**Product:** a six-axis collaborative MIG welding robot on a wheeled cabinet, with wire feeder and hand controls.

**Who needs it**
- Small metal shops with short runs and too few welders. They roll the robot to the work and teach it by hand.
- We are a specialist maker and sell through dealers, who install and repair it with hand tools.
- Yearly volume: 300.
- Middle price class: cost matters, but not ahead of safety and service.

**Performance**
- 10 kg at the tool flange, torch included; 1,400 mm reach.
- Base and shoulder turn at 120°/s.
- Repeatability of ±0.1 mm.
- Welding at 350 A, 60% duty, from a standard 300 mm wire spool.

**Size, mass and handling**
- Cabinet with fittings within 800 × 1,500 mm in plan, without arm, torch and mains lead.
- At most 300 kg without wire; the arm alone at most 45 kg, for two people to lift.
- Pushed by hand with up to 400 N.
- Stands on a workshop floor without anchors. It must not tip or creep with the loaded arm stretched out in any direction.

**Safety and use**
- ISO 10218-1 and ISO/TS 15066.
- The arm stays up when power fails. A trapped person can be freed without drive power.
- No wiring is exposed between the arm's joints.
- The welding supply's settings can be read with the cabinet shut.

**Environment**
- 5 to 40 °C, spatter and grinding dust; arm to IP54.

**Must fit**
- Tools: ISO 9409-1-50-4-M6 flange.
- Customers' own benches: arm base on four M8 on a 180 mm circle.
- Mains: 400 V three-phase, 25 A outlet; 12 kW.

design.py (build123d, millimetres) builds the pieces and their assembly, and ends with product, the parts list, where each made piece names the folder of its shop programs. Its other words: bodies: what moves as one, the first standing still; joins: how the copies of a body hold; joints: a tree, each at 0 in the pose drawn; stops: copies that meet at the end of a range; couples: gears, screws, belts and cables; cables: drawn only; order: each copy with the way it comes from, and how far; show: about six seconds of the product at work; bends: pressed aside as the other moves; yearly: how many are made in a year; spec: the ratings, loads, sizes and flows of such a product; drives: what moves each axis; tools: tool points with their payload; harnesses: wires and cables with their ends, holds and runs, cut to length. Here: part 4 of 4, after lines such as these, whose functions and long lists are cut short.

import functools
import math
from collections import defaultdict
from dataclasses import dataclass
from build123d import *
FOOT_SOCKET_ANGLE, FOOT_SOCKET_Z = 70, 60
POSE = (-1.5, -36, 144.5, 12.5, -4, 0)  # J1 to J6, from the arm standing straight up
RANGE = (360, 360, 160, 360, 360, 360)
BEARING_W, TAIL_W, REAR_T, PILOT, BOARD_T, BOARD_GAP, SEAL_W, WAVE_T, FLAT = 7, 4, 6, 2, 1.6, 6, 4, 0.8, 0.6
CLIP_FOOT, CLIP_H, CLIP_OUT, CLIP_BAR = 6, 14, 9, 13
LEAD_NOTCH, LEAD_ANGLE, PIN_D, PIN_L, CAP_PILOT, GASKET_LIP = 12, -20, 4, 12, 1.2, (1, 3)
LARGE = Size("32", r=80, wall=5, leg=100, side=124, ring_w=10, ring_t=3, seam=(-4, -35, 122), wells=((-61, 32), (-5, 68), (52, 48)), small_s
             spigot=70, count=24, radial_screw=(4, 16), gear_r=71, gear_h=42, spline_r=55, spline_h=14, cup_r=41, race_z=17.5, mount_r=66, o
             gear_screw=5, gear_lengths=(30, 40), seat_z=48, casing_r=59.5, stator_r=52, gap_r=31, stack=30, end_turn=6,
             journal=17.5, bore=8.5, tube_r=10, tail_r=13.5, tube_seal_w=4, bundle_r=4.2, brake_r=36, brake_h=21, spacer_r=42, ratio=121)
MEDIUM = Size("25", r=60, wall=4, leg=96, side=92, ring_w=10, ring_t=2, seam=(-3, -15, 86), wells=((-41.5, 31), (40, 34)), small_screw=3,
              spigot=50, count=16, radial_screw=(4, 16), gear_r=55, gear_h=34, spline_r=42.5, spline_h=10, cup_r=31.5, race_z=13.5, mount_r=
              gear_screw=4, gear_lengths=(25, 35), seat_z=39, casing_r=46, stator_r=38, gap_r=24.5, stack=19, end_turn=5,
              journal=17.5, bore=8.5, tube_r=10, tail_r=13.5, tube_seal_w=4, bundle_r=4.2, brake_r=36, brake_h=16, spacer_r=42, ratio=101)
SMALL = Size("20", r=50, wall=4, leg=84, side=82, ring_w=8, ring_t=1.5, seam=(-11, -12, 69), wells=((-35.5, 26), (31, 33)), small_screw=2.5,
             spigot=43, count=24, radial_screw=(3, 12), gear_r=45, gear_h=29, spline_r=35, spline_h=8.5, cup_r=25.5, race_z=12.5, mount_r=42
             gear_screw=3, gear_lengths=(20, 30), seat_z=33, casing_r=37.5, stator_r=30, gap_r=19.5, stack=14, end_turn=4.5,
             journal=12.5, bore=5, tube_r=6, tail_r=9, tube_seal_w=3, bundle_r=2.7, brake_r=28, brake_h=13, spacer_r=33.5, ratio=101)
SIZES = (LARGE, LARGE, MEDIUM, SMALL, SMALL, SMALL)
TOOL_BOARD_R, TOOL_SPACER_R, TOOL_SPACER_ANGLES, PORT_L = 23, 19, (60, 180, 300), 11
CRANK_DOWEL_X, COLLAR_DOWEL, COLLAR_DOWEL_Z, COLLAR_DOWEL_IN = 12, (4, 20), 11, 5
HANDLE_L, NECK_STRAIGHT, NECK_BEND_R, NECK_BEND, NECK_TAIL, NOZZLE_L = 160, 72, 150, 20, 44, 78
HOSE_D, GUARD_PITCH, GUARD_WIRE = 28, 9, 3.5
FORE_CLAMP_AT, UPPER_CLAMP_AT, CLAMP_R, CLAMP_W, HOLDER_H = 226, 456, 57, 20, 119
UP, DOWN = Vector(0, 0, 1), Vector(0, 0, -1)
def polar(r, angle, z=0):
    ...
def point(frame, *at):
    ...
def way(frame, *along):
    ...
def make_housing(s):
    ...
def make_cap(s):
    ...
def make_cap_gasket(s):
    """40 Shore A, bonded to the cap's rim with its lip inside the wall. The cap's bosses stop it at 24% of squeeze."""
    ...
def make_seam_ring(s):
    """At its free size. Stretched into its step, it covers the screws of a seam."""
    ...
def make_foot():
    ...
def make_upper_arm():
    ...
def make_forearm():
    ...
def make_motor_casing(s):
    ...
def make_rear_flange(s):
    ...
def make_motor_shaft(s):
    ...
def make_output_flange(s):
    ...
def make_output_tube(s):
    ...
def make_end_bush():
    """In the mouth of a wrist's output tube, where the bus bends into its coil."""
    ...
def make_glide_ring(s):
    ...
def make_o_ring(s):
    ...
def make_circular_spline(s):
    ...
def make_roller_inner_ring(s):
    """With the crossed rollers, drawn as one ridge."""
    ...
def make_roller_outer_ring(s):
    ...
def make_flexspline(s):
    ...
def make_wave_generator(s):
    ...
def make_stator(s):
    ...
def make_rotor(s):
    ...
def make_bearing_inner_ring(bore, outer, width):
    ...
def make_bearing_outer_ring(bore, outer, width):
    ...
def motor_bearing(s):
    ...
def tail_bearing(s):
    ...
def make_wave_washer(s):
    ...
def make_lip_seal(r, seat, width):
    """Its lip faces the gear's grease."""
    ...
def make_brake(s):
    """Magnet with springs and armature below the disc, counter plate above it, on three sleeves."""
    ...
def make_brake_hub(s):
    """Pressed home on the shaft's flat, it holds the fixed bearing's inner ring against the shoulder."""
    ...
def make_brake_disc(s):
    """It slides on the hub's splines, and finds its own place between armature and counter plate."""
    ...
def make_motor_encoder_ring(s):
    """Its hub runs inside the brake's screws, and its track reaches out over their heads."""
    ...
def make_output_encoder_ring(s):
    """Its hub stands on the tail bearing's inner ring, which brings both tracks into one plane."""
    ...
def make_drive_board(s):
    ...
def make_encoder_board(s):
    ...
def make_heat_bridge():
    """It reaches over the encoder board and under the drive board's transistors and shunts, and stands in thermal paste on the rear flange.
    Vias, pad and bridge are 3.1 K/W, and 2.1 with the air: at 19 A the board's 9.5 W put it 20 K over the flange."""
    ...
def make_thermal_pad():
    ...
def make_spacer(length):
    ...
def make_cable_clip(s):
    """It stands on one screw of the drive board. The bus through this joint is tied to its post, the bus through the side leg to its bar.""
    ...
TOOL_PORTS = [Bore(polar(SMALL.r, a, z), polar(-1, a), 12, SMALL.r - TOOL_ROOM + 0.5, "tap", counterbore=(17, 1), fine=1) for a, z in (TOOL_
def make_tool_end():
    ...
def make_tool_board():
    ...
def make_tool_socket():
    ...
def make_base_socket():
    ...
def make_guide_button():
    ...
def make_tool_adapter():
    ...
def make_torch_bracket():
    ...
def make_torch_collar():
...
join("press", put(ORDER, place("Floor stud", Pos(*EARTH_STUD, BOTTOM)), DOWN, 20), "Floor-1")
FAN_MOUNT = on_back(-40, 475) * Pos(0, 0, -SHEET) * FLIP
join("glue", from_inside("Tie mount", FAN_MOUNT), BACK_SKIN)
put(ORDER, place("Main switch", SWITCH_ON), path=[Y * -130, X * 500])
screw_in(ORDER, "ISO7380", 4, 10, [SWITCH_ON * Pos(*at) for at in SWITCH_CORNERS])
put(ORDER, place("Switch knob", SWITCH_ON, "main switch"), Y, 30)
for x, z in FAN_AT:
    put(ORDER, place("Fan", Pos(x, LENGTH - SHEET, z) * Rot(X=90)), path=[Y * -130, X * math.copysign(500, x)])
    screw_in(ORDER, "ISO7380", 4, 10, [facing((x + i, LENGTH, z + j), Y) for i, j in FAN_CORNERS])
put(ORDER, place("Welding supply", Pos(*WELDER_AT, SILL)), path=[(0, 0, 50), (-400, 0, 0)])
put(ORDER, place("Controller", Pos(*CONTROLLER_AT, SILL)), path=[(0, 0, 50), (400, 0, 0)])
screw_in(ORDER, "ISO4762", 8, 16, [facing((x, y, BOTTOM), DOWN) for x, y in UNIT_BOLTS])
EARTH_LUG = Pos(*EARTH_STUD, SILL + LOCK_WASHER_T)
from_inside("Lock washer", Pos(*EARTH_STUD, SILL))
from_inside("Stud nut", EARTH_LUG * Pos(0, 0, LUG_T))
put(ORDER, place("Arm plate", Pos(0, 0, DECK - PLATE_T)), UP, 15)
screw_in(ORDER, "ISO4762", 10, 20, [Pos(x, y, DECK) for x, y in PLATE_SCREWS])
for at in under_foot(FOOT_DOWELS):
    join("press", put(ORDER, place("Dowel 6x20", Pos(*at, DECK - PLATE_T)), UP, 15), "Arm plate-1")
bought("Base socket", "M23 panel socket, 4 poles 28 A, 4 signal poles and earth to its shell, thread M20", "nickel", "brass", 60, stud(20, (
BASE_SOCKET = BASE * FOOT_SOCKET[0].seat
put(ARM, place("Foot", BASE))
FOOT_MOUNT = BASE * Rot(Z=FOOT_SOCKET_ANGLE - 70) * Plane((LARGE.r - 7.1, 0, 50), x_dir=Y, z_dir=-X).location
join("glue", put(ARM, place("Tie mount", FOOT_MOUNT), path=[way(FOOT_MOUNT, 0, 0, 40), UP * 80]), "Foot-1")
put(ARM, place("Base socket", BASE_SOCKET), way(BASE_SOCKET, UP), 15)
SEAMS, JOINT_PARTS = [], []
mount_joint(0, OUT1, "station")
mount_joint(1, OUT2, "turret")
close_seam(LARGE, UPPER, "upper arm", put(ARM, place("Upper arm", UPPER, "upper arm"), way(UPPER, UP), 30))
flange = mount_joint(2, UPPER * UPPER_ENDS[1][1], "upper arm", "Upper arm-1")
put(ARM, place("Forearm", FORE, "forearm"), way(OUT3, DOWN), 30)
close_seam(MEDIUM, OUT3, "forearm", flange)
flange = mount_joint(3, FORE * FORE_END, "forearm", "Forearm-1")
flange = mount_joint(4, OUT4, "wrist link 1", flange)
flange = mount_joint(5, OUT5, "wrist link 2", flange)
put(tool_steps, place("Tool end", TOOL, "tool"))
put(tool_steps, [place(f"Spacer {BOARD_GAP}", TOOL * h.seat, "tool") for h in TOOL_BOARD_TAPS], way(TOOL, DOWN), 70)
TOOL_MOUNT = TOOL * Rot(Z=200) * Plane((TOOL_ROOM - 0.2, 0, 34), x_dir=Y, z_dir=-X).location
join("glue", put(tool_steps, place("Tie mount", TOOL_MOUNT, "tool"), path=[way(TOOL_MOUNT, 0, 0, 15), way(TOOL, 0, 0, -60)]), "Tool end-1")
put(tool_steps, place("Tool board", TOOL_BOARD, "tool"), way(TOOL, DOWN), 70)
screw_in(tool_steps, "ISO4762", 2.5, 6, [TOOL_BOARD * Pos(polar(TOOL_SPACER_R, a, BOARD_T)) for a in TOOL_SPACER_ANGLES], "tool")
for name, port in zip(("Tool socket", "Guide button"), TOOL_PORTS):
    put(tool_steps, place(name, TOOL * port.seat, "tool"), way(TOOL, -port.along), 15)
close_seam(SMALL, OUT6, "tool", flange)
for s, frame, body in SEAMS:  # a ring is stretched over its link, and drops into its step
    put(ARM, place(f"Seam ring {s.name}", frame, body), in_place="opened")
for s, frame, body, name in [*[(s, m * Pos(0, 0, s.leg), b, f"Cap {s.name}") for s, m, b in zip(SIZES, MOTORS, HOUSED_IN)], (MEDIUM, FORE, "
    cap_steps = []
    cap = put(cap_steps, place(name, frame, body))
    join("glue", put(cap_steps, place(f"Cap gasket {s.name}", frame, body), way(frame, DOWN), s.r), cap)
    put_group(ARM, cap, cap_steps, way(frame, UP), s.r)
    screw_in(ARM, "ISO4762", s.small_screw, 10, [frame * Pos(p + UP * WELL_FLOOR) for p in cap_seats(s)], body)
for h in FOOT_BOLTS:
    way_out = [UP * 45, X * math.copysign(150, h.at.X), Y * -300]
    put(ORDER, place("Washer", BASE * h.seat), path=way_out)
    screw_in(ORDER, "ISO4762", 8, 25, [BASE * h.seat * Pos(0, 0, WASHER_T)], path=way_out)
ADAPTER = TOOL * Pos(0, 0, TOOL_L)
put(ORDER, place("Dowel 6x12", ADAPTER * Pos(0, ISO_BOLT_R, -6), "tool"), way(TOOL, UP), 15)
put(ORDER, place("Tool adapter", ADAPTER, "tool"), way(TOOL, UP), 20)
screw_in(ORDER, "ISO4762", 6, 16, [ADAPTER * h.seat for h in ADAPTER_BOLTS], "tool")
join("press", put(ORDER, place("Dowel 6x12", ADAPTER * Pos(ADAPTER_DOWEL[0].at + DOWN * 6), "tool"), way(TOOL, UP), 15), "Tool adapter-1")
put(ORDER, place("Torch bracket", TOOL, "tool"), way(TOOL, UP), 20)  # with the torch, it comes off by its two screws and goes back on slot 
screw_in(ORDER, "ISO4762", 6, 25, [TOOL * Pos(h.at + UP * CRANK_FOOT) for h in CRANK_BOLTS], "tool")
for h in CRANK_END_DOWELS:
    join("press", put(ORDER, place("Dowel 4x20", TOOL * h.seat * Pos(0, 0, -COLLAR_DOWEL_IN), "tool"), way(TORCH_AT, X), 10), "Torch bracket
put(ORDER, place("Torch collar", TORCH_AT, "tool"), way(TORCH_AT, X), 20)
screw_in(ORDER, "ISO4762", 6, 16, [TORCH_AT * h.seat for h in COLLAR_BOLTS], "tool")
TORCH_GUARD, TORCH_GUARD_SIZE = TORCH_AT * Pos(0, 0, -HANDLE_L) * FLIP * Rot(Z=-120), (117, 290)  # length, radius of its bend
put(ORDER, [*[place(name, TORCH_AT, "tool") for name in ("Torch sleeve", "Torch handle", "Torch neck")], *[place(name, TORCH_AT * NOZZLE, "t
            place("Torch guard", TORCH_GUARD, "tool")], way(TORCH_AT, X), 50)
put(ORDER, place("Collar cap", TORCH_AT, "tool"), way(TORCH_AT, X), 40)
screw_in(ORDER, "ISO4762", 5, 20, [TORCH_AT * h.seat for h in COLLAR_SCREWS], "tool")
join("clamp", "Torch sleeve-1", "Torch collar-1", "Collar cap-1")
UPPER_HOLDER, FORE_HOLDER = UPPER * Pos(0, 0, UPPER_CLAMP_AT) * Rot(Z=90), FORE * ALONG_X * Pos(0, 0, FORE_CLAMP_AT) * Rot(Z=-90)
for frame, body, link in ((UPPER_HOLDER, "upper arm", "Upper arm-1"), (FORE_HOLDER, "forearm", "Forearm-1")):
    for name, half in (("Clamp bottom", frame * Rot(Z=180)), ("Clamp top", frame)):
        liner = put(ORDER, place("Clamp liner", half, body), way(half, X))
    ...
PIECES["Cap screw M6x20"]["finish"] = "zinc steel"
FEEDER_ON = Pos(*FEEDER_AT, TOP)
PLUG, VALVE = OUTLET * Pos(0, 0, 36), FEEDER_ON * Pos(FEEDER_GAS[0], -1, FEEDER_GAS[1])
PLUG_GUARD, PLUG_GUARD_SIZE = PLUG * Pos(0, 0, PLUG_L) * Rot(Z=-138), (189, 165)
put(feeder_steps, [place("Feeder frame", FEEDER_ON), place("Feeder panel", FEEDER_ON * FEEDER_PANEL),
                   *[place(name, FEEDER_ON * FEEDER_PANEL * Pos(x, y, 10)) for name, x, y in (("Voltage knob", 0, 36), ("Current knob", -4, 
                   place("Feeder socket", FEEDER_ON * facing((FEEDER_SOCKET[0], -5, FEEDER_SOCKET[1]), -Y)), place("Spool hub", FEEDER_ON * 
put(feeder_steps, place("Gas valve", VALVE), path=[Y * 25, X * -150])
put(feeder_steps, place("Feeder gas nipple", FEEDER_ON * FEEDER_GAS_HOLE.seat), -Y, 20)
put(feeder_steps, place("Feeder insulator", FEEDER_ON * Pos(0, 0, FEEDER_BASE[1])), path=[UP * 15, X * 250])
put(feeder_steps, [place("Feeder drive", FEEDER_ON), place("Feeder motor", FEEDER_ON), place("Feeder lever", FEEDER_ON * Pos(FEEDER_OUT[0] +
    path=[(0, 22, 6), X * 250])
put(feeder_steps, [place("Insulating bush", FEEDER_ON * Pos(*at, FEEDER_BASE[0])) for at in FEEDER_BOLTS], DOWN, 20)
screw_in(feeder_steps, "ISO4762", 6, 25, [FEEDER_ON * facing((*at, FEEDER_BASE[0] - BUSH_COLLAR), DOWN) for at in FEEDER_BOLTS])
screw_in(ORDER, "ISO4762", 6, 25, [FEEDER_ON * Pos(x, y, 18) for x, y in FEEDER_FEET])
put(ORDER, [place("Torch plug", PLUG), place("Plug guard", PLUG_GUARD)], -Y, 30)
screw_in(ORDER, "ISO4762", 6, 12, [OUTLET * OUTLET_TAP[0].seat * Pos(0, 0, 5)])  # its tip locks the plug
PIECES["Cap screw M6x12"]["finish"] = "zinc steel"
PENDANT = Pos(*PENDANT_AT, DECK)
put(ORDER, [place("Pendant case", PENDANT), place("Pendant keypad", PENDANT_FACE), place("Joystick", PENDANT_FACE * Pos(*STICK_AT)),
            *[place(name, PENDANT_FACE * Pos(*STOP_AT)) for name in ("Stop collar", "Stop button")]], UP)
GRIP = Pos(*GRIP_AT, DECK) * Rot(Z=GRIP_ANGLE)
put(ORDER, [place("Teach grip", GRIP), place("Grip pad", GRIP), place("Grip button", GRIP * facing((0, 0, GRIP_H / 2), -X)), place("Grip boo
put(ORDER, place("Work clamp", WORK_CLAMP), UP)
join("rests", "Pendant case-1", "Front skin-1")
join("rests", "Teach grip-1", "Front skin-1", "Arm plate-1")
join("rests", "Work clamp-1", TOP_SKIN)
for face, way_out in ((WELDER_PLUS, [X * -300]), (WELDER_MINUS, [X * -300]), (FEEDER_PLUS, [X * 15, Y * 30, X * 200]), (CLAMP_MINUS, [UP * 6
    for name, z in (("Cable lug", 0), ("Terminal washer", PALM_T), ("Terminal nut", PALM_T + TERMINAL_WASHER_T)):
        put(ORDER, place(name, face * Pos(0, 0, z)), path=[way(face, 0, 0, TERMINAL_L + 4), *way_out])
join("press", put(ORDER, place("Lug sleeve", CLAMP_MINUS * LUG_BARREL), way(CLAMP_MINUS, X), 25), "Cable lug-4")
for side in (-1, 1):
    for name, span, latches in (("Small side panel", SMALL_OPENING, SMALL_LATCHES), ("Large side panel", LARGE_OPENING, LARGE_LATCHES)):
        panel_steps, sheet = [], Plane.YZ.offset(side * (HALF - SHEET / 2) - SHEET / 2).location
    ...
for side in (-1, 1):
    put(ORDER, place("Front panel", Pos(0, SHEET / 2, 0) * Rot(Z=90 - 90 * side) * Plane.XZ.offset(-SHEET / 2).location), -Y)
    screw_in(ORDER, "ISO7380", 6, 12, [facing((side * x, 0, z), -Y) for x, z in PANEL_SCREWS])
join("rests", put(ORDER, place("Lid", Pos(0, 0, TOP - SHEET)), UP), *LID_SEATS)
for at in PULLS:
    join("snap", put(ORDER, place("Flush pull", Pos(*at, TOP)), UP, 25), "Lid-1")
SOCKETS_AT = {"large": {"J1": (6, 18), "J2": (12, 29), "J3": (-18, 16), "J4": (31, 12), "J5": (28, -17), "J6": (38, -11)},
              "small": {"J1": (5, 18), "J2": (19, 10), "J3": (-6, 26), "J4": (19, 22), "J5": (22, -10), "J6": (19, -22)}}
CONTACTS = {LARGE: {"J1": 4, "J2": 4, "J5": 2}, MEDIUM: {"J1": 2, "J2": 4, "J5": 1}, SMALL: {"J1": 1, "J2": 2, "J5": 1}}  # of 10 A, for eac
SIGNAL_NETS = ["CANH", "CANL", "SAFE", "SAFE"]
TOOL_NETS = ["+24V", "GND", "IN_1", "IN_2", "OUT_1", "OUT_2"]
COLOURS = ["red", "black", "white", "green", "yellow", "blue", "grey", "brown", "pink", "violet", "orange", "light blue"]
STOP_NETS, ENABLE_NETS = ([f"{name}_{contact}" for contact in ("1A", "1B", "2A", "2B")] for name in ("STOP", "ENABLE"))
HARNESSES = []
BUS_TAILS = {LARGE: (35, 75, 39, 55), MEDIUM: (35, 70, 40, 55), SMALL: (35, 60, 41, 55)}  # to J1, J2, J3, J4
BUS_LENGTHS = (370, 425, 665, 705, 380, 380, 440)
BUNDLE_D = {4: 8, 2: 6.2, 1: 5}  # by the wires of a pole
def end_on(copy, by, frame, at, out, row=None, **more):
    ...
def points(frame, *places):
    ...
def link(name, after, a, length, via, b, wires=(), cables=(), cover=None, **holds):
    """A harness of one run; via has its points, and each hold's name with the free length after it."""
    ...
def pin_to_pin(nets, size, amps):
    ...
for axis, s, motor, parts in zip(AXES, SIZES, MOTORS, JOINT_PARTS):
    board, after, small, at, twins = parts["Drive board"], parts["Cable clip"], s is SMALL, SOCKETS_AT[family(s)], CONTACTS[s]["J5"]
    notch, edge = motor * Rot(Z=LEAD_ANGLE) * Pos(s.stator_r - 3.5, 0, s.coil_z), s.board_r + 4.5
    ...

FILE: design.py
# ---- The bus: fine-stranded wires lying loose in a braid. It is tied on both sides of each joint, and between the ties lies on the axis, in the output tube, and in a slack turn or, after each wrist joint, a coil
def bus_end(k, through, strands):
    """The two plugs on drive board k, the tie where their wires meet, their tails, the way on from there, and the contacts of a pole."""
    s, motor, parts, r = SIZES[k], MOTORS[k], JOINT_PARTS[k], BUNDLE_D[strands] / 2
    refs, at, bar = ("J1", "J3") if through else ("J2", "J4"), SOCKETS_AT[family(s)], s.board_r + CLIP_OUT + r
    plugs = [{"board": parts["Drive board"], "ref": ref, "keyed": "its tail reaches no other socket", "fitted_in_place": through} for ref in refs]
    if through:
        hold = {"tie": parts["Cable clip"], "at": point(motor, s.bundle_r - r, 0, s.top_z + CLIP_H - 4), "along": way(motor, UP)}
        tails = [points(motor, (at[ref][0] / 2, at[ref][1] / 2, s.top_z + rise)) for ref, rise in zip(refs, (25, 21))]
        onward = points(motor, (0, 0, s.top_z - 10), (0, 0, -s.socket - 4))
    else:
        hold, onward = {"tie": parts["Cable clip"], "at": point(motor, bar, CLIP_BAR / 2 + 1, s.top_z + 4), "along": way(motor, Y)}, []
        tails = [points(motor, (bar - 6, 24, s.top_z + 9), (at[ref][0] + 9, (2 * at[ref][1] + 24) / 3, s.top_z + rise)) for ref, rise in zip(refs, (23, 16))]
    return plugs, hold, [(BUS_TAILS[s][int(ref[1]) - 1], tail) for ref, tail in zip(refs, tails)], onward, CONTACTS[s][refs[0]]


def slack_turn(k):
    """In the side leg of joint k, from the clip's bar to the next axis."""
    s, spiral = SIZES[k], ((0.5, 45, 0.42), (0.52, 90, 0.39), (0.48, 135, 0.36), (0.42, 180, 0.36), (0.4, 225, 0.39), (0.32, 270, 0.41), (0.12, 300, 0.35), (0, 0, 0.2))
    return points(MOTORS[k] * socket_of(s), *[polar(r * s.r, angle, -depth * s.side) for r, angle, depth in spiral])


# The coils that take two thirds of a wrist joint's turn, in the next side leg and in the tool end: radius, angle and depth
WRIST_COIL = ((32, 55, 30), (41, 95, 21), (42, 135, 19), (42, 175, 19), (42, 215, 28), (39, 255, 42), (32, 280, 44), (22, 305, 39), (12, 330, 30), (5, 360, 19))
TOOL_COIL = ((38, -95, 46), (37, -40, 41), (29, 15, 26), (19, 105, 14), (29, 195, 15), (38, 250, 34), (33, 275, 44), (22, 310, 45), (14, 350, 36), (6, 385, 21))


def wrist_coil(k):
    return points(MOTORS[k] * socket_of(SMALL), *[polar(r, angle, -depth) for r, angle, depth in WRIST_COIL])


def into_tube(k):
    """From the clip's bar of joint k into the arm tube on its side leg."""
    s = SIZES[k]
    return points(MOTORS[k] * socket_of(s), (s.top_z - s.leg, 18, -0.25 * s.side), (0, 8, 40))


def tied_to(k, frame, d):
    return {"tie": f"Tie mount-{k}", "at": point(frame, 0, 0, TIE_MOUNT_H + d / 2), "along": way(frame, X)}


BASE_HOLD = BASE * Rot(Z=FOOT_SOCKET_ANGLE - 70)
BASE_PINS = {str(k + 1): point(BASE_SOCKET, polar(5.5, 90 * k + 45 * (k > 3), -9)) for k in range(8)}  # four 4 mm2 solder cups for two wires each, and four small ones
BASE_END = ([end_on("Base socket-1", "solder", BASE_SOCKET, (0, 0, -9), DOWN, X, pins=BASE_PINS)], tied_to(2, FOOT_MOUNT, BUNDLE_D[4]),
            [(85, points(BASE_HOLD, (35, 40, 56)))], points(BASE_HOLD, (48, -42, 36), (2, -40, 24), (0, -6, 48)), 2)
TOOL_END = ([{"board": "Tool board-1", "ref": ref} for ref in ("J1", "J3")], tied_to(3, TOOL_MOUNT, BUNDLE_D[1]),
            [(65, points(TOOL, (-25, 10, 32), (-8, 2, 31))), (65, points(TOOL, (-26, 13, 37), (-9, 11, 39)))],
            points(TOOL, *[polar(*at) for at in TOOL_COIL]), 1)
# Both ends as joint and whether the bus passes through it, the way between them, wires of a pole, and amps
BUS = ((BASE_END, (0, True), [], 4, 32), ((0, False), (1, True), slack_turn(0), 4, 32), ((1, False), (2, False), into_tube(1) + into_tube(2)[::-1], 4, 24),
       ((2, True), (3, False), points(FORE, (40, 0, -5)) + into_tube(3)[::-1], 2, 13.4), ((3, True), (4, False), wrist_coil(4)[::-1], 1, 9),
       ((4, True), (5, False), wrist_coil(5)[::-1], 1, 4.7), ((5, True), TOOL_END, [], 1, 0.4))

for goal, length, (first, second, between, strands, amps) in zip([*(f"{axis} joint" for axis in AXES), "tool end"], BUS_LENGTHS, BUS):
    first, second = (end if end in (BASE_END, TOOL_END) else bus_end(*end, strands) for end in (first, second))
    ends, holds, runs, wires = {}, {}, [], []
    for side, (plugs, hold, tails, *_) in zip("ab", (first, second)):
        ends.update(zip((side, f"can_{side}"), plugs))
        holds[f"tie_{side}"] = hold
        runs += [[plug, tail, *via, f"tie_{side}"] for plug, (tail, via) in zip((side, f"can_{side}"), [(tail, via[::-1]) for tail, via in tails])]
    runs.append({"via": ["tie_a", length, *first[3], *between, *second[3][::-1], "tie_b"], "cover": "braid"})
    for n in range(strands):
        p, q, size = first[4], second[4], "AWG16" if amps > 7 else "AWG18"
        wires += [["BUS_OUT>" * (strands < 4) + ("BUS_IN" if second is TOOL_END else "+48V"), f"a.{1 + n % p}", f"b.{1 + n}", f"{size} PTFE flex red", amps / strands],
                  ["GND", f"a.{2 * p - n % p}", f"b.{2 * q - n}", f"{size} PTFE flex black", amps / strands]]
    start, skip = ("a", 4) if first is BASE_END else ("can_a", 0)
    wires += [["SAFE", f"{start}.{skip + k}", f"can_b.{k}", "AWG26 PTFE flex orange", 0.6] for k in (3, 4) if second is not TOOL_END]
    area, across = (0.05, 1.2) if strands == 1 else (0.14, 2)  # the wrists' short pairs are finer
    pair = {"kind": f"2x{area} twisted pair PTFE torsion cable", "d": across, "from": start, "to": "can_b", "cores": [[net, str(skip + k), str(k), colour, 0.05] for k, net, colour in ((1, "CANH", "yellow"), (2, "CANL", "green"))]}
    HARNESSES.append({"name": f"Bus to {goal}", "after": "@wrist 3 joint" if second is TOOL_END else f"@{goal}", "ends": ends, "holds": holds, "runs": runs, "wires": wires, "cables": [pair]})
for name, port, ref, nets, length in (("Tool socket", TOOL_PORTS[0], "J2", TOOL_NETS, 32), ("Guide button", TOOL_PORTS[1], "J4", ("BUTTON", "GND"), 30)):
    link(f"{name} leads", "Guide button-1", end_on(f"{name}-1", "lead", TOOL * port.seat, (0, 0, -PORT_L), DOWN, X, pitch=1.1), length, [], {"board": "Tool board-1", "ref": ref}, pin_to_pin(nets, "AWG26 PTFE", 0.3))


# ---- Cabinet. Both units have their sockets at the back, the controller those of arm and pendants in front
def cores(nets, amps, colours=COLOURS):
    return [[net, str(k), str(k), colour, amps] for k, (net, colour) in enumerate(zip(nets, colours), 1)]


def welder_end(by, x, z):
    return end_on("Welding supply-1", by, Pos(*WELDER_AT, SILL), (x, WELDER[1] / 2, z), Y, X)


def controller_end(by, x, z, side=1):
    return end_on("Controller-1", by, Pos(*CONTROLLER_AT, SILL), (x, side * CONTROLLER[1] / 2, z), Y * side, X)


def through_port(frame, reach=30):
    """From inside to outside."""
    return points(frame, (0, 0, -reach), (0, 0, reach))


def coil(middle, radius, start, turns):
    """Loose turns on the deck, each a little narrower and higher than the last."""
    return [Vector(*middle, DECK + 4) + polar(radius - 1.3 * k, start + 45 * k, 0.75 * k) for k in range(round(8 * turns) + 1)]


def gripped_by(copy, frame, z):
    return {"by": copy, "at": point(frame, 0, 0, z), "along": way(frame, UP)}


def switch_end(x, side):
    return end_on("Main switch-1", "ferrule", SWITCH_ON, (x, side * SWITCH_BOX[1] / 2, -50), Y * side, X, pitch=3)


INSIDE, MAINS_CABLE = "Stud nut-1", [{"kind": "5x4 mains cable", "d": GLANDS[25][0], "cores": cores(("L1", "L2", "L3", "N", "PE"), 18, ("brown", "black", "grey", "blue", "green-yellow"))}]
link("Mains lead", INSIDE, switch_end(-15, -1), 440, [(85, 1160, 260), (150, 1085, 215), (235, 1130, 205), "gland", 430],
     {"by": "open", "at": Vector(MAINS_PORT[0], LENGTH + 330, 8), "out": -Y, "fitted_in_place": True}, cables=MAINS_CABLE, gland=gripped_by("Cable gland M25-1", MAINS, 10))  # it goes on to its plug
link("Welder supply", INSIDE, switch_end(0, 1), 330, [(35, 1165, 560)], welder_end("ferrule", 90, 440), cables=MAINS_CABLE)
link("Earth lead", "Lock washer-1", switch_end(22, -1), 285, [(10, 1186, 200), (5, 1182, 125)], end_on("Floor stud-1", "ring M6", EARTH_LUG, (0, 0, 0), -X, UP), [("PE", 1, 1, "4 mm2 green-yellow")])
link("Controller supply", INSIDE, welder_end("C19", 95, 200), 300, [(20, 1135, 300)], controller_end("C19", -55, 190), cables=[{"kind": "3x1.5 mains cable", "d": 8, "amps": 10}])
link("Welder link", INSIDE, welder_end("M12 8", 100, 270), 265, [(15, 1105, 378)], controller_end("M12 8", -60, 270),
     cables=[{"kind": "6x0.25 screened cable", "d": 6, "cores": cores(("CANH", "CANL", *ENABLE_NETS), 0.1)}])
for k, ((x, z), socket, length, via, holds) in enumerate(zip(FAN_AT, (-10, 40), (90, 290), (["tie", 375, (80, 1165, 470)], []), ({"tie": tied_to(1, FAN_MOUNT * Rot(Z=180), 3.4)}, {})), 1):
    link(f"Fan lead {k}", INSIDE, end_on(f"Fan-{k}", "lead", Pos(x, LENGTH - SHEET - 14, z), (40, 0, -60), DOWN, X, pitch=2), length, via, {**controller_end("JST XH 2", socket, 370), "keyed": "like sockets lie in parallel"},
         pin_to_pin(("+24V", "GND"), "AWG24", 0.17), cover="sleeve", **holds)
link("Arm cable", "@arm", controller_end("M23 9", 60, 255, -1), 400, through_port(on_slope(*ARM_PORT), 1)[:1], end_on("Base socket-1", "M23 9", BASE_SOCKET, (0, 0, 14), UP, X, fitted_in_place=True),
     cables=[{"kind": "5x4 robot cable with two screened twisted pairs", "d": 14,
              "cores": [*cores(("+48V", "+48V", "GND", "GND"), 16, ("red", "brown", "black", "grey")), ["PE", "9", "9", "green-yellow"],
                        *[[net, str(k), str(k), f"{colour} 0.25 mm2", 0.6] for k, (net, colour) in enumerate(zip(SIGNAL_NETS, ("yellow", "blue", "orange", "white")), 5)]]}])
link("Pendant cable", "Teach grip-1", end_on("Pendant case-1", "lead", PENDANT, (10, PENDANT_L, 15), (0.5, 0.87, 0)), 3350,
     [(-235, 275, 578), (-165, 282, 580), (-135, 245, 572), (-182, 190, 564), *coil((-58, 136), 115, 200, 4.4), (78, 215, 612), "gland", 330, (92, 385, 430)],
     {**controller_end("M12 8", -65, 255, -1), "fitted_in_place": True},
     cables=[{"kind": "8x0.14 screened twisted pair flex cable", "d": 6, "cores": cores(("+24V", "GND", "CANH", "CANL", *STOP_NETS), 0.2)}], gland=gripped_by("Cable gland M20-1", on_slope(*PENDANT_PORT), 10))
link("Teach grip cable", "Teach grip-1", end_on("Grip boot-1", "lead", GRIP * GRIP_TAIL, (0, 0, GRIP_BOOT_L), UP), 720,
     [(-5, 48, 590), (-55, 25, 592), (-130, 40, 592), (-172, 114, 592), (-145, 195, 594), (-90, 225, 608), (-20, 235, 612), (60, 245, 622), (125, 290, 638), "gland", 335, (150, 405, 450)],
     {**controller_end("M12 12", -15, 255, -1), "fitted_in_place": True},
     cables=[{"kind": "12x0.14 screened twisted pair flex cable", "d": 6.3, "cores": cores(("+24V", "GND", "CANH", "CANL", *[f"GRIP_{net}" for net in ENABLE_NETS + STOP_NETS]), 0.2)}],
     gland=gripped_by("Cable gland M20-2", on_slope(*GRIP_PORT), 10))

# ---- Feeder and welding circuit. The work lead is clamped in a gland in the back, and its spare length hangs outside, coiled on the hook
WELD_WIRE = "95 mm2 silicone black", 270


def lug_end(copy, k):
    """It is crimped on once the lead is through its gland."""
    return end_on(copy, "ring M10", PLACES["Cable lug"][k - 1] * LUG_BARREL, (0, 0, BARREL[1]), UP, drawn=f"Cable lug-{k}", fitted_in_place=True)


link("Welding lead", "Cable lug-3", lug_end("Welding supply-1", 1), 318, ["gland", 500, (-146, 1010, TOP + 78), (-135, 880, TOP + 34), (-124, 720, TOP + 66)],
     lug_end("Feeder outlet-1", 3), [("WELD+", 1, 1, *WELD_WIRE)], gland=gripped_by("Cable gland M25-2", LEAD_GLAND, 10))
SPARE_TURNS = [point(HOOK, Vector(0, -122, 60 - 2.4 * k) + polar(140, -90 - 45 * k)) for k in range(19)]
link("Work lead", "Cable lug-4", lug_end("Welding supply-1", 2), 184,
     ["gland", 3510, (-255, 1315, 190), *SPARE_TURNS, (25, 1290, 470), (-40, 1310, 700), (-110, 1255, TOP + 70), (-180, 1120, TOP + 80), (-185, 1045, TOP + 105), (-228, 1005, TOP + 108), (-270, 1040, TOP + 95)],
     lug_end("Work clamp-1", 4), [("WELD-", 1, 1, *WELD_WIRE)],
     gland=gripped_by("Cable gland M25-3", on_back(*WORK_PORT), 10))


def box_end(by, x, y):
    return end_on("Feeder panel-1", by, FEEDER_ON * FEEDER_PANEL, (x, y, -30), DOWN, X)


link("Feeder cable", "@feeder", {**welder_end("M17 7", -35, 400), "fitted_in_place": True}, 290, [(-197, 1105, 570), "gland", 500, (-215, 1020, TOP + 66), (-232, 930, TOP + 30), (-240, 830, TOP + 85), (-240, 765, TOP + 150)],
     box_end("lead", 0, 115), cables=[{"kind": "7x0.75 cable", "d": GLANDS[16][0], "cores": cores(("FEED+", "FEED-", "VALVE", "SET_CURRENT", "SET_VOLTAGE", "INCH", "COMMON"), 3.3)}],
     gland=gripped_by("Cable gland M16-1", CONTROL_GLAND, 10))
link("Feed motor leads", "Feeder motor-1", end_on("Feeder motor-1", "lead", FEEDER_ON, (FEEDER_OUT[0] - 60, 170, 86), UP, X, pitch=3), 170, [], box_end("Mini-Fit 2", 25, 90),
     pin_to_pin(("FEED+", "FEED-"), "0.75 mm2", 3.3), cover="sleeve")
link("Gas valve leads", "Feeder motor-1", end_on("Gas valve-1", "lead", VALVE, (0, 28, 32), Y, X, pitch=2), 145, [], box_end("JST XH 2", -25, 90), pin_to_pin(("VALVE", "COMMON"), "AWG24", 0.25), cover="sleeve")

# ---- Shielding gas: from the cylinder's regulator to the union in the back, up through the roof to the feeder's valve, and by the two unions on the slope to the torch
GAS = [{"kind": "black PU hose 8x5", "d": 8, "colour": "black"}]
GAS_OUTSIDE, GAS_INSIDE = ([end_on(f"Gas port-{k}", "fitting", frame, (0, 0, z), UP if z > 0 else DOWN) for k, frame in enumerate(UNIONS, 1)] for z in (GAS_PORT_L, -GAS_PORT_L))
link("Gas riser", "Controller-1", GAS_INSIDE[0], 410, [(-255, 1150, 470)], GAS_INSIDE[1], cables=GAS)
link("Gas hose to the valve", "@feeder", GAS_OUTSIDE[1], 520, [(-234, 1030, TOP + 52), (-250, 940, TOP + 24), (-258, 760, TOP + 50)], end_on("Gas valve-1", "fitting", VALVE, (0, VALVE_L, 0), Y), cables=GAS)
link("Gas hose from the feeder", "Torch plug-1", end_on("Feeder gas nipple-1", "fitting", FEEDER_ON, (FEEDER_GAS[0], -25, FEEDER_GAS[1]), -Y), 665,
     [(-256, 515, 790), (-225, 525, 757), (-140, 548, 775), (-100, 545, 880), (-45, 520, 917), (38, 490, 888), (83, 450, 823), (62, 375, 765)], GAS_OUTSIDE[2], cables=GAS)
link("Gas bridge", "Union nut-4", GAS_INSIDE[2], 240, points(UNIONS[2], (-6, 0, -70), (23, 0, -105), (53, 0, -70)), GAS_INSIDE[3], cables=GAS)
link("Gas hose to the torch", "Torch plug-1", end_on("Torch plug-1", "fitting", PLUG, (25, -10, 84), (0, -0.8, 0.6)), 360, [(-82, 450, 866), (-18, 410, 806), (44, 365, 775)], GAS_OUTSIDE[3], cables=GAS)


# ---- The torch's hose pack, with the liner that the welding wire is pushed through
# It comes ready made with the torch, and slides in its holders. While it is on, the controller holds the wrist to half its range
def hose_at(body, frame, sense=1):
    return [body, frame.position, way(frame, 0, 0, sense)]


HOSE = [{"d": HOSE_D, "finish": "black rubber", "through": [
    *[hose_at("station", PLUG_GUARD * guard_frame(PLUG_GUARD_SIZE[0] * k / 2, PLUG_GUARD_SIZE[1])) for k in range(3)],
    ["station", (10, 312, 695), (0.72, -0.15, -0.68)], ["station", (145, 278, 624), (1, 0.05, -0.05)], ["station", (250, 305, 655), (0.85, 0.42, 0.32)], ["station", (378, 410, 740), (0.5, 0.5, 0.7)],
    hose_at("upper arm", UPPER_HOLDER * Pos(HOLDER_H, 0, 0)), ["upper arm", (415, 698, 1372), (-0.15, -0.3, 0.94)], ["forearm", (360, 575, 1436), (-0.42, -0.9, -0.05)],
    hose_at("forearm", FORE_HOLDER * Pos(HOLDER_H, 0, 0)), ["forearm", (195, 180, 1263), (-0.27, -0.78, -0.56)], ["forearm", (164, 40, 1185), (-0.15, -0.87, -0.46)], ["wrist link 1", (192, -170, 1090), (0.5, -0.73, -0.46)],
    *[hose_at("tool", TORCH_GUARD * guard_frame(TORCH_GUARD_SIZE[0] * k / 2, TORCH_GUARD_SIZE[1]), -1) for k in (2, 1, 0)]]}]

# ================================================================ Axes and drives

# Rated: what the motor holds without end, within motor x ratio x 0.75 (354, 136 and 47 N m). The torch and its bracket are 2 kg of the 10 kg payload.
# The level arm with 10 kg asks 305 N m of the shoulder. Its gear bears 459 N m again and again, and 281 as the mean over a cycle's turns, which the controller watches.
DRIVE_RATINGS = {LARGE: (330, 400, 120), MEDIUM: (135, 200, 150), SMALL: (45, 70, 180)}  # N m rated, N m peak, degrees a second
JOINTS, COUPLES, DRIVES = [], [], []
for k, (axis, s, motor, parts) in enumerate(zip(AXES, SIZES, MOTORS, JOINT_PARTS)):
    line = {"type": "hinge", "at": motor.position, "axis": way(motor, UP) * SENSE[k]}
    JOINTS.append({"name": axis, "on": LINKS[k], "moves": LINKS[k + 1], "range": [-RANGE[k] - POSE[k], RANGE[k] - POSE[k]], **line})
    JOINTS.append({"name": f"{axis} rotor", "on": HOUSED_IN[k], "moves": f"{axis} rotor", **line})
    COUPLES.append({"follows": f"{axis} rotor", "drive": axis, "ratio": s.ratio if HOUSED_IN[k] == LINKS[k] else -s.ratio, "between": [parts["Wave generator"], parts["Flexspline" if k < 2 else "Circular spline"]], "unit": True})
    DRIVES.append({"joint": axis, "by": [parts["Stator"], parts["Rotor"]], **dict(zip(("rated", "peak", "speed"), DRIVE_RATINGS[s])), "brake": True})
DOOR_SWING = round(2 * math.degrees(math.atan2(DOOR[1] - HINGE_X, HINGE_DOWN)), 1)
JOINTS.append({"name": "door", "type": "hinge", "on": "station", "moves": "door", "at": on_slope(HINGE_X, 0, -HINGE_DOWN).position, "axis": SLOPE.y_dir, "range": [0, DOOR_SWING], "after": {"lock": 90}, "holds_by": ["Lock cam-1", TOP_SKIN]})
JOINTS.append({"name": "lock", "type": "hinge", "on": "door", "moves": "lock", "at": on_slope(*LOCK_AT).position, "axis": SLOPE.z_dir, "range": [0, 90], "holds_by": ["Lock body-1", "Lock cam-1"]})
JOINTS.append({"name": "main switch", "type": "hinge", "on": "station", "moves": "main switch", "at": SWITCH_ON.position, "axis": Y, "range": [0, 90], "holds_by": ["Main switch-1", "Switch knob-1"]})
JOINTS += [{"name": f"wheel {k}", "type": "hinge", "on": "station", "moves": f"wheel {k}", "at": at, "axis": X, "holds_by": [f"Castor fork-{k}", f"Castor wheel-{k}"]} for k, at in enumerate(WHEELS, 1)]

# Approach, arc start, a straight seam of 650 mm in front of the cabinet, lift off, return: joint angles and seconds
SEAM = ((-33.7, 65.3, -18, -79.5, 44, -39.9), (-26.6, 59.9, -11.7, -77.8, 41.2, -41.4), (-18.7, 54.3, -7.1, -74.9, 37.4, -41.7), (-10.2, 48.9, -4.4, -71.2, 32.8, -41),
        (-1.4, 44.6, -3.6, -67.7, 27.7, -39.7), (7.2, 42.1, -4.3, -65.3, 22.3, -37.8))
WELD_RUN = [((-33.7, 60, -20.5, -73, 42.5, -36.5), 1.6), (SEAM[0], 0.5), *[(angles, 0.6) for angles in SEAM[1:]], ((6.5, 37.5, -9, -56.5, 21.5, -35), 0.5), ((0,) * 6, 1.4)]


def copies(name, piece):
    return [frame * piece for frame in PLACES[name]]


if __name__ == "__main__":
    assembly = Compound(children=[
        *copies("Housing 32", make_housing(LARGE)),  # Housing 32
        *copies("Cap 32", make_cap(LARGE)),  # Cap 32
        *copies("Cap gasket 32", make_cap_gasket(LARGE)),  # Cap gasket 32
        *copies("Seam ring 32", make_seam_ring(LARGE)),  # Seam ring 32
        *copies("Motor casing 32", make_motor_casing(LARGE)),  # Motor casing 32
        *copies("Rear flange 32", make_rear_flange(LARGE)),  # Rear flange 32
        *copies("Output flange 32", make_output_flange(LARGE)),  # Output flange 32
        *copies("Motor shaft 32", make_motor_shaft(LARGE)),  # Motor shaft 32
        *copies("Output tube 32", make_output_tube(LARGE)),  # Output tube 32
        *copies("Glide ring 32", make_glide_ring(LARGE)),  # Glide ring 32
        *copies("Stator 32", make_stator(LARGE)),  # Stator 32
        *copies("Rotor 32", make_rotor(LARGE)),  # Rotor 32
        *copies("Brake 32", make_brake(LARGE)),  # Brake 32
        *copies("Brake disc 32", make_brake_disc(LARGE)),  # Brake disc 32
        *copies("Brake hub 32", make_brake_hub(LARGE)),  # Brake hub 32
        *copies("Circular spline 32", make_circular_spline(LARGE)),  # Circular spline 32
        *copies("Roller inner ring 32", make_roller_inner_ring(LARGE)),  # Roller inner ring 32
        *copies("Roller outer ring 32", make_roller_outer_ring(LARGE)),  # Roller outer ring 32
        *copies("Flexspline 32", make_flexspline(LARGE)),  # Flexspline 32
        *copies("Wave generator 32", make_wave_generator(LARGE)),  # Wave generator 32
        *copies("O-ring 32", make_o_ring(LARGE)),  # O-ring 32
        *copies("Housing 25", make_housing(MEDIUM)),  # Housing 25
        *copies("Cap 25", make_cap(MEDIUM)),  # Cap 25
        *copies("Cap gasket 25", make_cap_gasket(MEDIUM)),  # Cap gasket 25
        *copies("Seam ring 25", make_seam_ring(MEDIUM)),  # Seam ring 25
        *copies("Motor casing 25", make_motor_casing(MEDIUM)),  # Motor casing 25
        *copies("Rear flange 25", make_rear_flange(MEDIUM)),  # Rear flange 25
        *copies("Output flange 25", make_output_flange(MEDIUM)),  # Output flange 25
        *copies("Motor shaft 25", make_motor_shaft(MEDIUM)),  # Motor shaft 25
        *copies("Output tube 25", make_output_tube(MEDIUM)),  # Output tube 25
        *copies("Glide ring 25", make_glide_ring(MEDIUM)),  # Glide ring 25

        *copies("Stator 25", make_stator(MEDIUM)),  # Stator 25
        *copies("Rotor 25", make_rotor(MEDIUM)),  # Rotor 25
        *copies("Brake 25", make_brake(MEDIUM)),  # Brake 25
        *copies("Brake disc 25", make_brake_disc(MEDIUM)),  # Brake disc 25
        *copies("Brake hub 25", make_brake_hub(MEDIUM)),  # Brake hub 25
        *copies("Circular spline 25", make_circular_spline(MEDIUM)),  # Circular spline 25
        *copies("Roller inner ring 25", make_roller_inner_ring(MEDIUM)),  # Roller inner ring 25
        *copies("Roller outer ring 25", make_roller_outer_ring(MEDIUM)),  # Roller outer ring 25
        *copies("Flexspline 25", make_flexspline(MEDIUM)),  # Flexspline 25
        *copies("Wave generator 25", make_wave_generator(MEDIUM)),  # Wave generator 25
        *copies("O-ring 25", make_o_ring(MEDIUM)),  # O-ring 25
        *copies("Housing 20", make_housing(SMALL)),  # Housing 20
        *copies("Cap 20", make_cap(SMALL)),  # Cap 20
        *copies("Cap gasket 20", make_cap_gasket(SMALL)),  # Cap gasket 20
        *copies("Seam ring 20", make_seam_ring(SMALL)),  # Seam ring 20
        *copies("Motor casing 20", make_motor_casing(SMALL)),  # Motor casing 20
        *copies("Rear flange 20", make_rear_flange(SMALL)),  # Rear flange 20
        *copies("Output flange 20", make_output_flange(SMALL)),  # Output flange 20
        *copies("Motor shaft 20", make_motor_shaft(SMALL)),  # Motor shaft 20
        *copies("Output tube 20", make_output_tube(SMALL)),  # Output tube 20
        *copies("Glide ring 20", make_glide_ring(SMALL)),  # Glide ring 20
        *copies("Stator 20", make_stator(SMALL)),  # Stator 20
        *copies("Rotor 20", make_rotor(SMALL)),  # Rotor 20
        *copies("Brake 20", make_brake(SMALL)),  # Brake 20
        *copies("Brake disc 20", make_brake_disc(SMALL)),  # Brake disc 20
        *copies("Brake hub 20", make_brake_hub(SMALL)),  # Brake hub 20
        *copies("Circular spline 20", make_circular_spline(SMALL)),  # Circular spline 20
        *copies("Roller inner ring 20", make_roller_inner_ring(SMALL)),  # Roller inner ring 20
        *copies("Roller outer ring 20", make_roller_outer_ring(SMALL)),  # Roller outer ring 20
        *copies("Flexspline 20", make_flexspline(SMALL)),  # Flexspline 20
        *copies("Wave generator 20", make_wave_generator(SMALL)),  # Wave generator 20
        *copies("O-ring 20", make_o_ring(SMALL)),  # O-ring 20
        *copies("Drive board large", make_drive_board(LARGE)),  # Drive board large
        *copies("Drive board elbow", make_drive_board(MEDIUM)),  # Drive board elbow
        *copies("Encoder board large", make_encoder_board(LARGE)),  # Encoder board large
        *copies("Cable clip large", make_cable_clip(LARGE)),  # Cable clip large
        *copies("Bearing inner ring large", make_bearing_inner_ring(*motor_bearing(LARGE))),  # Bearing inner ring large
        *copies("Bearing outer ring large", make_bearing_outer_ring(*motor_bearing(LARGE))),  # Bearing outer ring large
        *copies("Wave washer large", make_wave_washer(LARGE)),  # Wave washer large
        *copies("Shaft seal large", make_lip_seal(LARGE.journal, LARGE.seal_r, SEAL_W)),  # Shaft seal large
        *copies("Tube seal large", make_lip_seal(LARGE.tube_r + 0.5, LARGE.tube_seal_r, LARGE.tube_seal_w)),  # Tube seal large
        *copies("Tail bearing inner ring large", make_bearing_inner_ring(*tail_bearing(LARGE))),  # Tail bearing inner ring large
        *copies("Tail bearing outer ring large", make_bearing_outer_ring(*tail_bearing(LARGE))),  # Tail bearing outer ring large
        *copies("Motor encoder ring large", make_motor_encoder_ring(LARGE)),  # Motor encoder ring large
        *copies("Output encoder ring large", make_output_encoder_ring(LARGE)),  # Output encoder ring large
        *copies("Drive board small", make_drive_board(SMALL)),  # Drive board small
        *copies("Encoder board small", make_encoder_board(SMALL)),  # Encoder board small
        *copies("Cable clip small", make_cable_clip(SMALL)),  # Cable clip small
        *copies("Bearing inner ring small", make_bearing_inner_ring(*motor_bearing(SMALL))),  # Bearing inner ring small
        *copies("Bearing outer ring small", make_bearing_outer_ring(*motor_bearing(SMALL))),  # Bearing outer ring small
        *copies("Wave washer small", make_wave_washer(SMALL)),  # Wave washer small
        *copies("Shaft seal small", make_lip_seal(SMALL.journal, SMALL.seal_r, SEAL_W)),  # Shaft seal small
        *copies("Tube seal small", make_lip_seal(SMALL.tube_r + 0.5, SMALL.tube_seal_r, SMALL.tube_seal_w)),  # Tube seal small
        *copies("Tail bearing inner ring small", make_bearing_inner_ring(*tail_bearing(SMALL))),  # Tail bearing inner ring small
        *copies("Tail bearing outer ring small", make_bearing_outer_ring(*tail_bearing(SMALL))),  # Tail bearing outer ring small
        *copies("Motor encoder ring small", make_motor_encoder_ring(SMALL)),  # Motor encoder ring small
        *copies("Output encoder ring small", make_output_encoder_ring(SMALL)),  # Output encoder ring small
        *copies("Heat bridge", make_heat_bridge()),  # Heat bridge
        *copies("Thermal pad", make_thermal_pad()),  # Thermal pad
        *copies("End bush", make_end_bush()),  # End bush
        *copies("Spacer 6", make_spacer(6)),  # Spacer 6
        *copies("Spacer 22", make_spacer(22)),  # Spacer 22
        *copies("Spacer 25", make_spacer(25)),  # Spacer 25
        *copies("Spacer 30", make_spacer(30)),  # Spacer 30
        *copies("Foot", make_foot()),  # Foot
        *copies("Upper arm", make_upper_arm()),  # Upper arm
        *copies("Forearm", make_forearm()),  # Forearm
        *copies("Forearm cap", make_cap(MEDIUM)),  # Forearm cap
        *copies("Tool end", make_tool_end()),  # Tool end
        *copies("Tool adapter", make_tool_adapter()),  # Tool adapter
        *copies("Torch bracket", make_torch_bracket()),  # Torch bracket
        *copies("Torch collar", make_torch_collar()),  # Torch collar
        *copies("Collar cap", make_collar_cap()),  # Collar cap
        *copies("Tool board", make_tool_board()),  # Tool board
        *copies("Tool socket", make_tool_socket()),  # Tool socket
        *copies("Guide button", make_guide_button()),  # Guide button
        *copies("Torch handle", make_torch_handle()),  # Torch handle
        *copies("Torch sleeve", make_torch_sleeve()),  # Torch sleeve
        *copies("Torch neck", make_torch_neck()),  # Torch neck
        *copies("Gas nozzle", make_gas_nozzle()),  # Gas nozzle
        *copies("Contact tip", make_contact_tip()),  # Contact tip
        *copies("Torch guard", make_hose_guard(*TORCH_GUARD_SIZE)),  # Torch guard
        *copies("Torch plug", make_torch_plug()),  # Torch plug
        *copies("Plug guard", make_hose_guard(*PLUG_GUARD_SIZE)),  # Plug guard
        *copies("Clamp top", make_clamp_band(1)),  # Clamp top
        *copies("Clamp bottom", make_clamp_band(-1)),  # Clamp bottom
        *copies("Clamp liner", make_clamp_liner()),  # Clamp liner
        *copies("Hose holder", make_hose_holder()),  # Hose holder
        *copies("Holder bolt", make_screw("ISO4762", 8, 20)),  # Holder bolt
        *copies("Pull dowel", make_pin(PIN_D, PIN_L, PULL_THREAD)),  # Pull dowel
        *copies("Set screw M2.5x3", make_set_screw(3)),  # Set screw M2.5x3
        *copies("Set screw M2.5x6", make_set_screw(6)),  # Set screw M2.5x6
        *copies("Dowel 4x20", make_pin(*COLLAR_DOWEL)),  # Dowel 4x20
        *copies("Washer", make_washer()),  # Washer
        *copies("Dowel 6x20", make_pin(6, 20)),  # Dowel 6x20
        *copies("Dowel 6x12", make_pin(6, 12)),  # Dowel 6x12
        *copies("Side wall", make_side_wall()),  # Side wall
        *copies("Front skin", make_front_skin()),  # Front skin
        *copies("Top skin", make_top_skin()),  # Top skin
        *copies("Back skin", make_back_skin()),  # Back skin
        *copies("Floor", make_floor()),  # Floor
        *copies("Front panel", make_front_panel()),  # Front panel
        *copies("Small side panel", make_small_side_panel()),  # Small side panel
        *copies("Large side panel", make_large_side_panel()),  # Large side panel
        *copies("Tab", make_tab()),  # Tab
        *copies("Door", make_door()),  # Door
        *copies("Lid", make_lid()),  # Lid
        *copies("Arm plate", make_arm_plate()),  # Arm plate
        *copies("Bed plate", make_bed_plate()),  # Bed plate
        *copies("Castor pad", make_castor_pad()),  # Castor pad
        *copies("Handle bar", make_handle_bar()),  # Handle bar
        *copies("Handle post", make_handle_post()),  # Handle post
        *copies("Panel rib", make_panel_rib()),  # Panel rib
        *copies("Front beam", make_frame_tube("Front beam")),  # Front beam
        *copies("Cross beam", make_frame_tube("Cross beam")),  # Cross beam
        *copies("Short post", make_frame_tube("Short post")),  # Short post
        *copies("Long post", make_frame_tube("Long post")),  # Long post
        *copies("Short sill", make_frame_tube("Short sill")),  # Short sill
        *copies("Long sill", make_frame_tube("Long sill")),  # Long sill
        *copies("Roof rail", make_frame_tube("Roof rail")),  # Roof rail
        *copies("Middle rail", make_frame_tube("Middle rail")),  # Middle rail
        *copies("Roof tie", make_frame_tube("Roof tie")),  # Roof tie
        *copies("Window pane", make_window_pane()),  # Window pane
        *copies("Rivet nut", make_rivet_nut()),  # Rivet nut
        *copies("Panel latch", make_panel_latch()),  # Panel latch
        *copies("Flush pull", make_flush_pull()),  # Flush pull
        *copies("Hinge fixed leaf", make_hinge_leaf(True)),  # Hinge fixed leaf
        *copies("Hinge door leaf", make_hinge_leaf(False)),  # Hinge door leaf
        *copies("Lock body", make_lock_body()),  # Lock body
        *copies("Lock cam", make_lock_cam()),  # Lock cam
        *copies("Lock nut", make_nut(LOCK_D, 19, 4)),  # Lock nut
        *copies("Gas port", make_gas_port()),  # Gas port
        *copies("Union nut", make_nut(UNION_D, 17, 5)),  # Union nut
        *copies("Blanking plug", make_blanking_plug()),  # Blanking plug
        *copies("Cable gland M20", make_cable_gland(20)),  # Cable gland M20
        *copies("Gland nut M20", make_nut(20, 26, 6)),  # Gland nut M20
        *copies("Grommet", make_grommet(30, 24, 3)),  # Grommet
        *copies("Cable gland M25", make_cable_gland(25)),  # Cable gland M25
        *copies("Gland nut M25", make_nut(25, 32, 6)),  # Gland nut M25
        *copies("Cable gland M16", make_cable_gland(16)),  # Cable gland M16
        *copies("Gland nut M16", make_nut(16, 22, 6)),  # Gland nut M16
        *copies("Floor stud", make_floor_stud()),  # Floor stud
        *copies("Clinch nut", make_clinch_nut()),  # Clinch nut
        *copies("Stud nut", make_nut(6, 10, 5.2)),  # Stud nut
        *copies("Lock washer", make_lock_washer()),  # Lock washer
        *copies("Lead hook", make_lead_hook()),  # Lead hook
        *copies("Main switch", make_main_switch()),  # Main switch
        *copies("Switch knob", make_switch_knob()),  # Switch knob
        *copies("Tie mount", make_tie_mount()),  # Tie mount
        *copies("Castor fork", make_castor_fork()),  # Castor fork
        *copies("Castor wheel", make_castor_wheel()),  # Castor wheel
        *copies("Welding supply", make_welding_supply()),  # Welding supply
        *copies("Controller", make_controller()),  # Controller
        *copies("Fan", make_fan()),  # Fan
        *copies("Feeder frame", make_feeder_frame()),  # Feeder frame
        *copies("Feeder panel", make_feeder_panel()),  # Feeder panel
        *copies("Current knob", make_feeder_knob()),  # Current knob
        *copies("Voltage knob", make_feeder_knob()),  # Voltage knob
        *copies("Feeder socket", make_feeder_socket()),  # Feeder socket
        *copies("Spool hub", make_spool_hub()),  # Spool hub
        *copies("Feeder drive", make_feeder_drive()),  # Feeder drive

        *copies("Feeder motor", make_feeder_motor()),  # Feeder motor
        *copies("Feeder insulator", make_feeder_insulator()),  # Feeder insulator
        *copies("Insulating bush", make_insulating_bush()),  # Insulating bush
        *copies("Inching button", make_inching_button()),  # Inching button
        *copies("Feeder lever", make_feeder_lever()),  # Feeder lever
        *copies("Feeder outlet", make_feeder_outlet()),  # Feeder outlet
        *copies("Feeder gas nipple", make_feeder_gas_nipple()),  # Feeder gas nipple
        *copies("Gas valve", make_gas_valve()),  # Gas valve
        *copies("Pendant case", make_pendant_case()),  # Pendant case
        *copies("Pendant keypad", make_pendant_keypad()),  # Pendant keypad
        *copies("Joystick", make_joystick()),  # Joystick
        *copies("Stop collar", make_stop_collar()),  # Stop collar
        *copies("Stop button", make_stop_button()),  # Stop button
        *copies("Teach grip", make_teach_grip()),  # Teach grip
        *copies("Grip pad", make_grip_pad()),  # Grip pad
        *copies("Grip button", make_grip_button()),  # Grip button
        *copies("Grip boot", make_grip_boot()),  # Grip boot
        *copies("Work clamp", make_work_clamp()),  # Work clamp
        *copies("Cable lug", make_cable_lug()),  # Cable lug
        *copies("Lug sleeve", make_lug_sleeve()),  # Lug sleeve
        *copies("Terminal nut", make_nut(TERMINAL_D, 16, 8.4)),  # Terminal nut
        *copies("Terminal washer", make_terminal_washer()),  # Terminal washer
        *copies("Cap screw M8x12", make_screw("ISO4762", 8, 12)),  # Cap screw M8x12
        *copies("Button screw M4x10", make_screw("ISO7380", 4, 10)),  # Button screw M4x10
        *copies("Cap screw M8x16", make_screw("ISO4762", 8, 16)),  # Cap screw M8x16
        *copies("Cap screw M10x20", make_screw("ISO4762", 10, 20)),  # Cap screw M10x20
        *copies("Base socket", make_base_socket()),  # Base socket
        *copies("Cap screw M3x12", make_screw("ISO4762", 3, 12)),  # Cap screw M3x12
        *copies("Cap screw M3x30", make_screw("ISO4762", 3, 30)),  # Cap screw M3x30
        *copies("Cap screw M5x30", make_screw("ISO4762", 5, 30)),  # Cap screw M5x30
        *copies("Cap screw M5x40", make_screw("ISO4762", 5, 40)),  # Cap screw M5x40
        *copies("Cap screw M2.5x12", make_screw("ISO4762", 2.5, 12)),  # Cap screw M2.5x12
        *copies("Cap screw M2.5x6", make_screw("ISO4762", 2.5, 6)),  # Cap screw M2.5x6
        *copies("Countersunk screw M4x16", make_screw("ISO10642", 4, 16)),  # Countersunk screw M4x16
        *copies("Cap screw M3x20", make_screw("ISO4762", 3, 20)),  # Cap screw M3x20
        *copies("Cap screw M4x25", make_screw("ISO4762", 4, 25)),  # Cap screw M4x25
        *copies("Cap screw M4x35", make_screw("ISO4762", 4, 35)),  # Cap screw M4x35
        *copies("Cap screw M2.5x20", make_screw("ISO4762", 2.5, 20)),  # Cap screw M2.5x20
        *copies("Countersunk screw M3x12", make_screw("ISO10642", 3, 12)),  # Countersunk screw M3x12
        *copies("Cap screw M3x10", make_screw("ISO4762", 3, 10)),  # Cap screw M3x10
        *copies("Cap screw M2.5x10", make_screw("ISO4762", 2.5, 10)),  # Cap screw M2.5x10
        *copies("Cap screw M8x25", make_screw("ISO4762", 8, 25)),  # Cap screw M8x25
        *copies("Cap screw M6x16", make_screw("ISO4762", 6, 16)),  # Cap screw M6x16
        *copies("Cap screw M6x25", make_screw("ISO4762", 6, 25)),  # Cap screw M6x25
        *copies("Cap screw M5x20", make_screw("ISO4762", 5, 20)),  # Cap screw M5x20
        *copies("Cap screw M6x20", make_screw("ISO4762", 6, 20)),  # Cap screw M6x20
        *copies("Button screw M6x12", make_screw("ISO7380", 6, 12)),  # Button screw M6x12
        *copies("Cap screw M6x12", make_screw("ISO4762", 6, 12)),  # Cap screw M6x12
    ])

product = {
    "name": "Collaborative MIG welding robot on a wheeled cabinet",
    "yearly": 300,
    "pieces": PIECES,
    "bodies": BODIES,
    "joins": JOINS,
    "joints": JOINTS,
    "bends": [["Plug guard-1", "Door-1"], ["Plug guard-1", "Window pane-1"]],
    "stops": [{"joint": "door", "at": 0, "between": ["Door-1", "Tab-1"]}, {"joint": "door", "at": DOOR_SWING, "between": ["Door-1", TOP_SKIN]}],
    "couples": COUPLES,
    "drives": DRIVES,
    "tools": [{"on": "Tool end-1", "at": ADAPTER.position, "payload_kg": 10}],
    "harnesses": HARNESSES,
    "cables": HOSE,
    "order": ORDER,
    "show": [{"move": dict(zip(AXES, angles)), "seconds": seconds, "steady": angles in SEAM[1:]} for angles, seconds in WELD_RUN],
    # The mass is an estimate: 36 kg of arm, and the cabinet with welding supply, controller and feeder
    "spec": {"grams": 225000, "volts": 400, "watts": 12000, "mates": [["Tool end-1", "PCD 50"], ["Foot-1", "PCD 180"]],
             "loads": [{"on": "Tool end-1", "newtons": 100, "way": DOWN}, {"on": "Handle bar-1", "newtons": 400, "way": -Y}],
             "flows": [{"of": "argon", "bar": 3, "in": point(UNIONS[0], 0, 0, GAS_PORT_L - 2), "out": point(TORCH_AT * NOZZLE, 5, 0, NOZZLE_L - 2), "bore": 3}]},
}
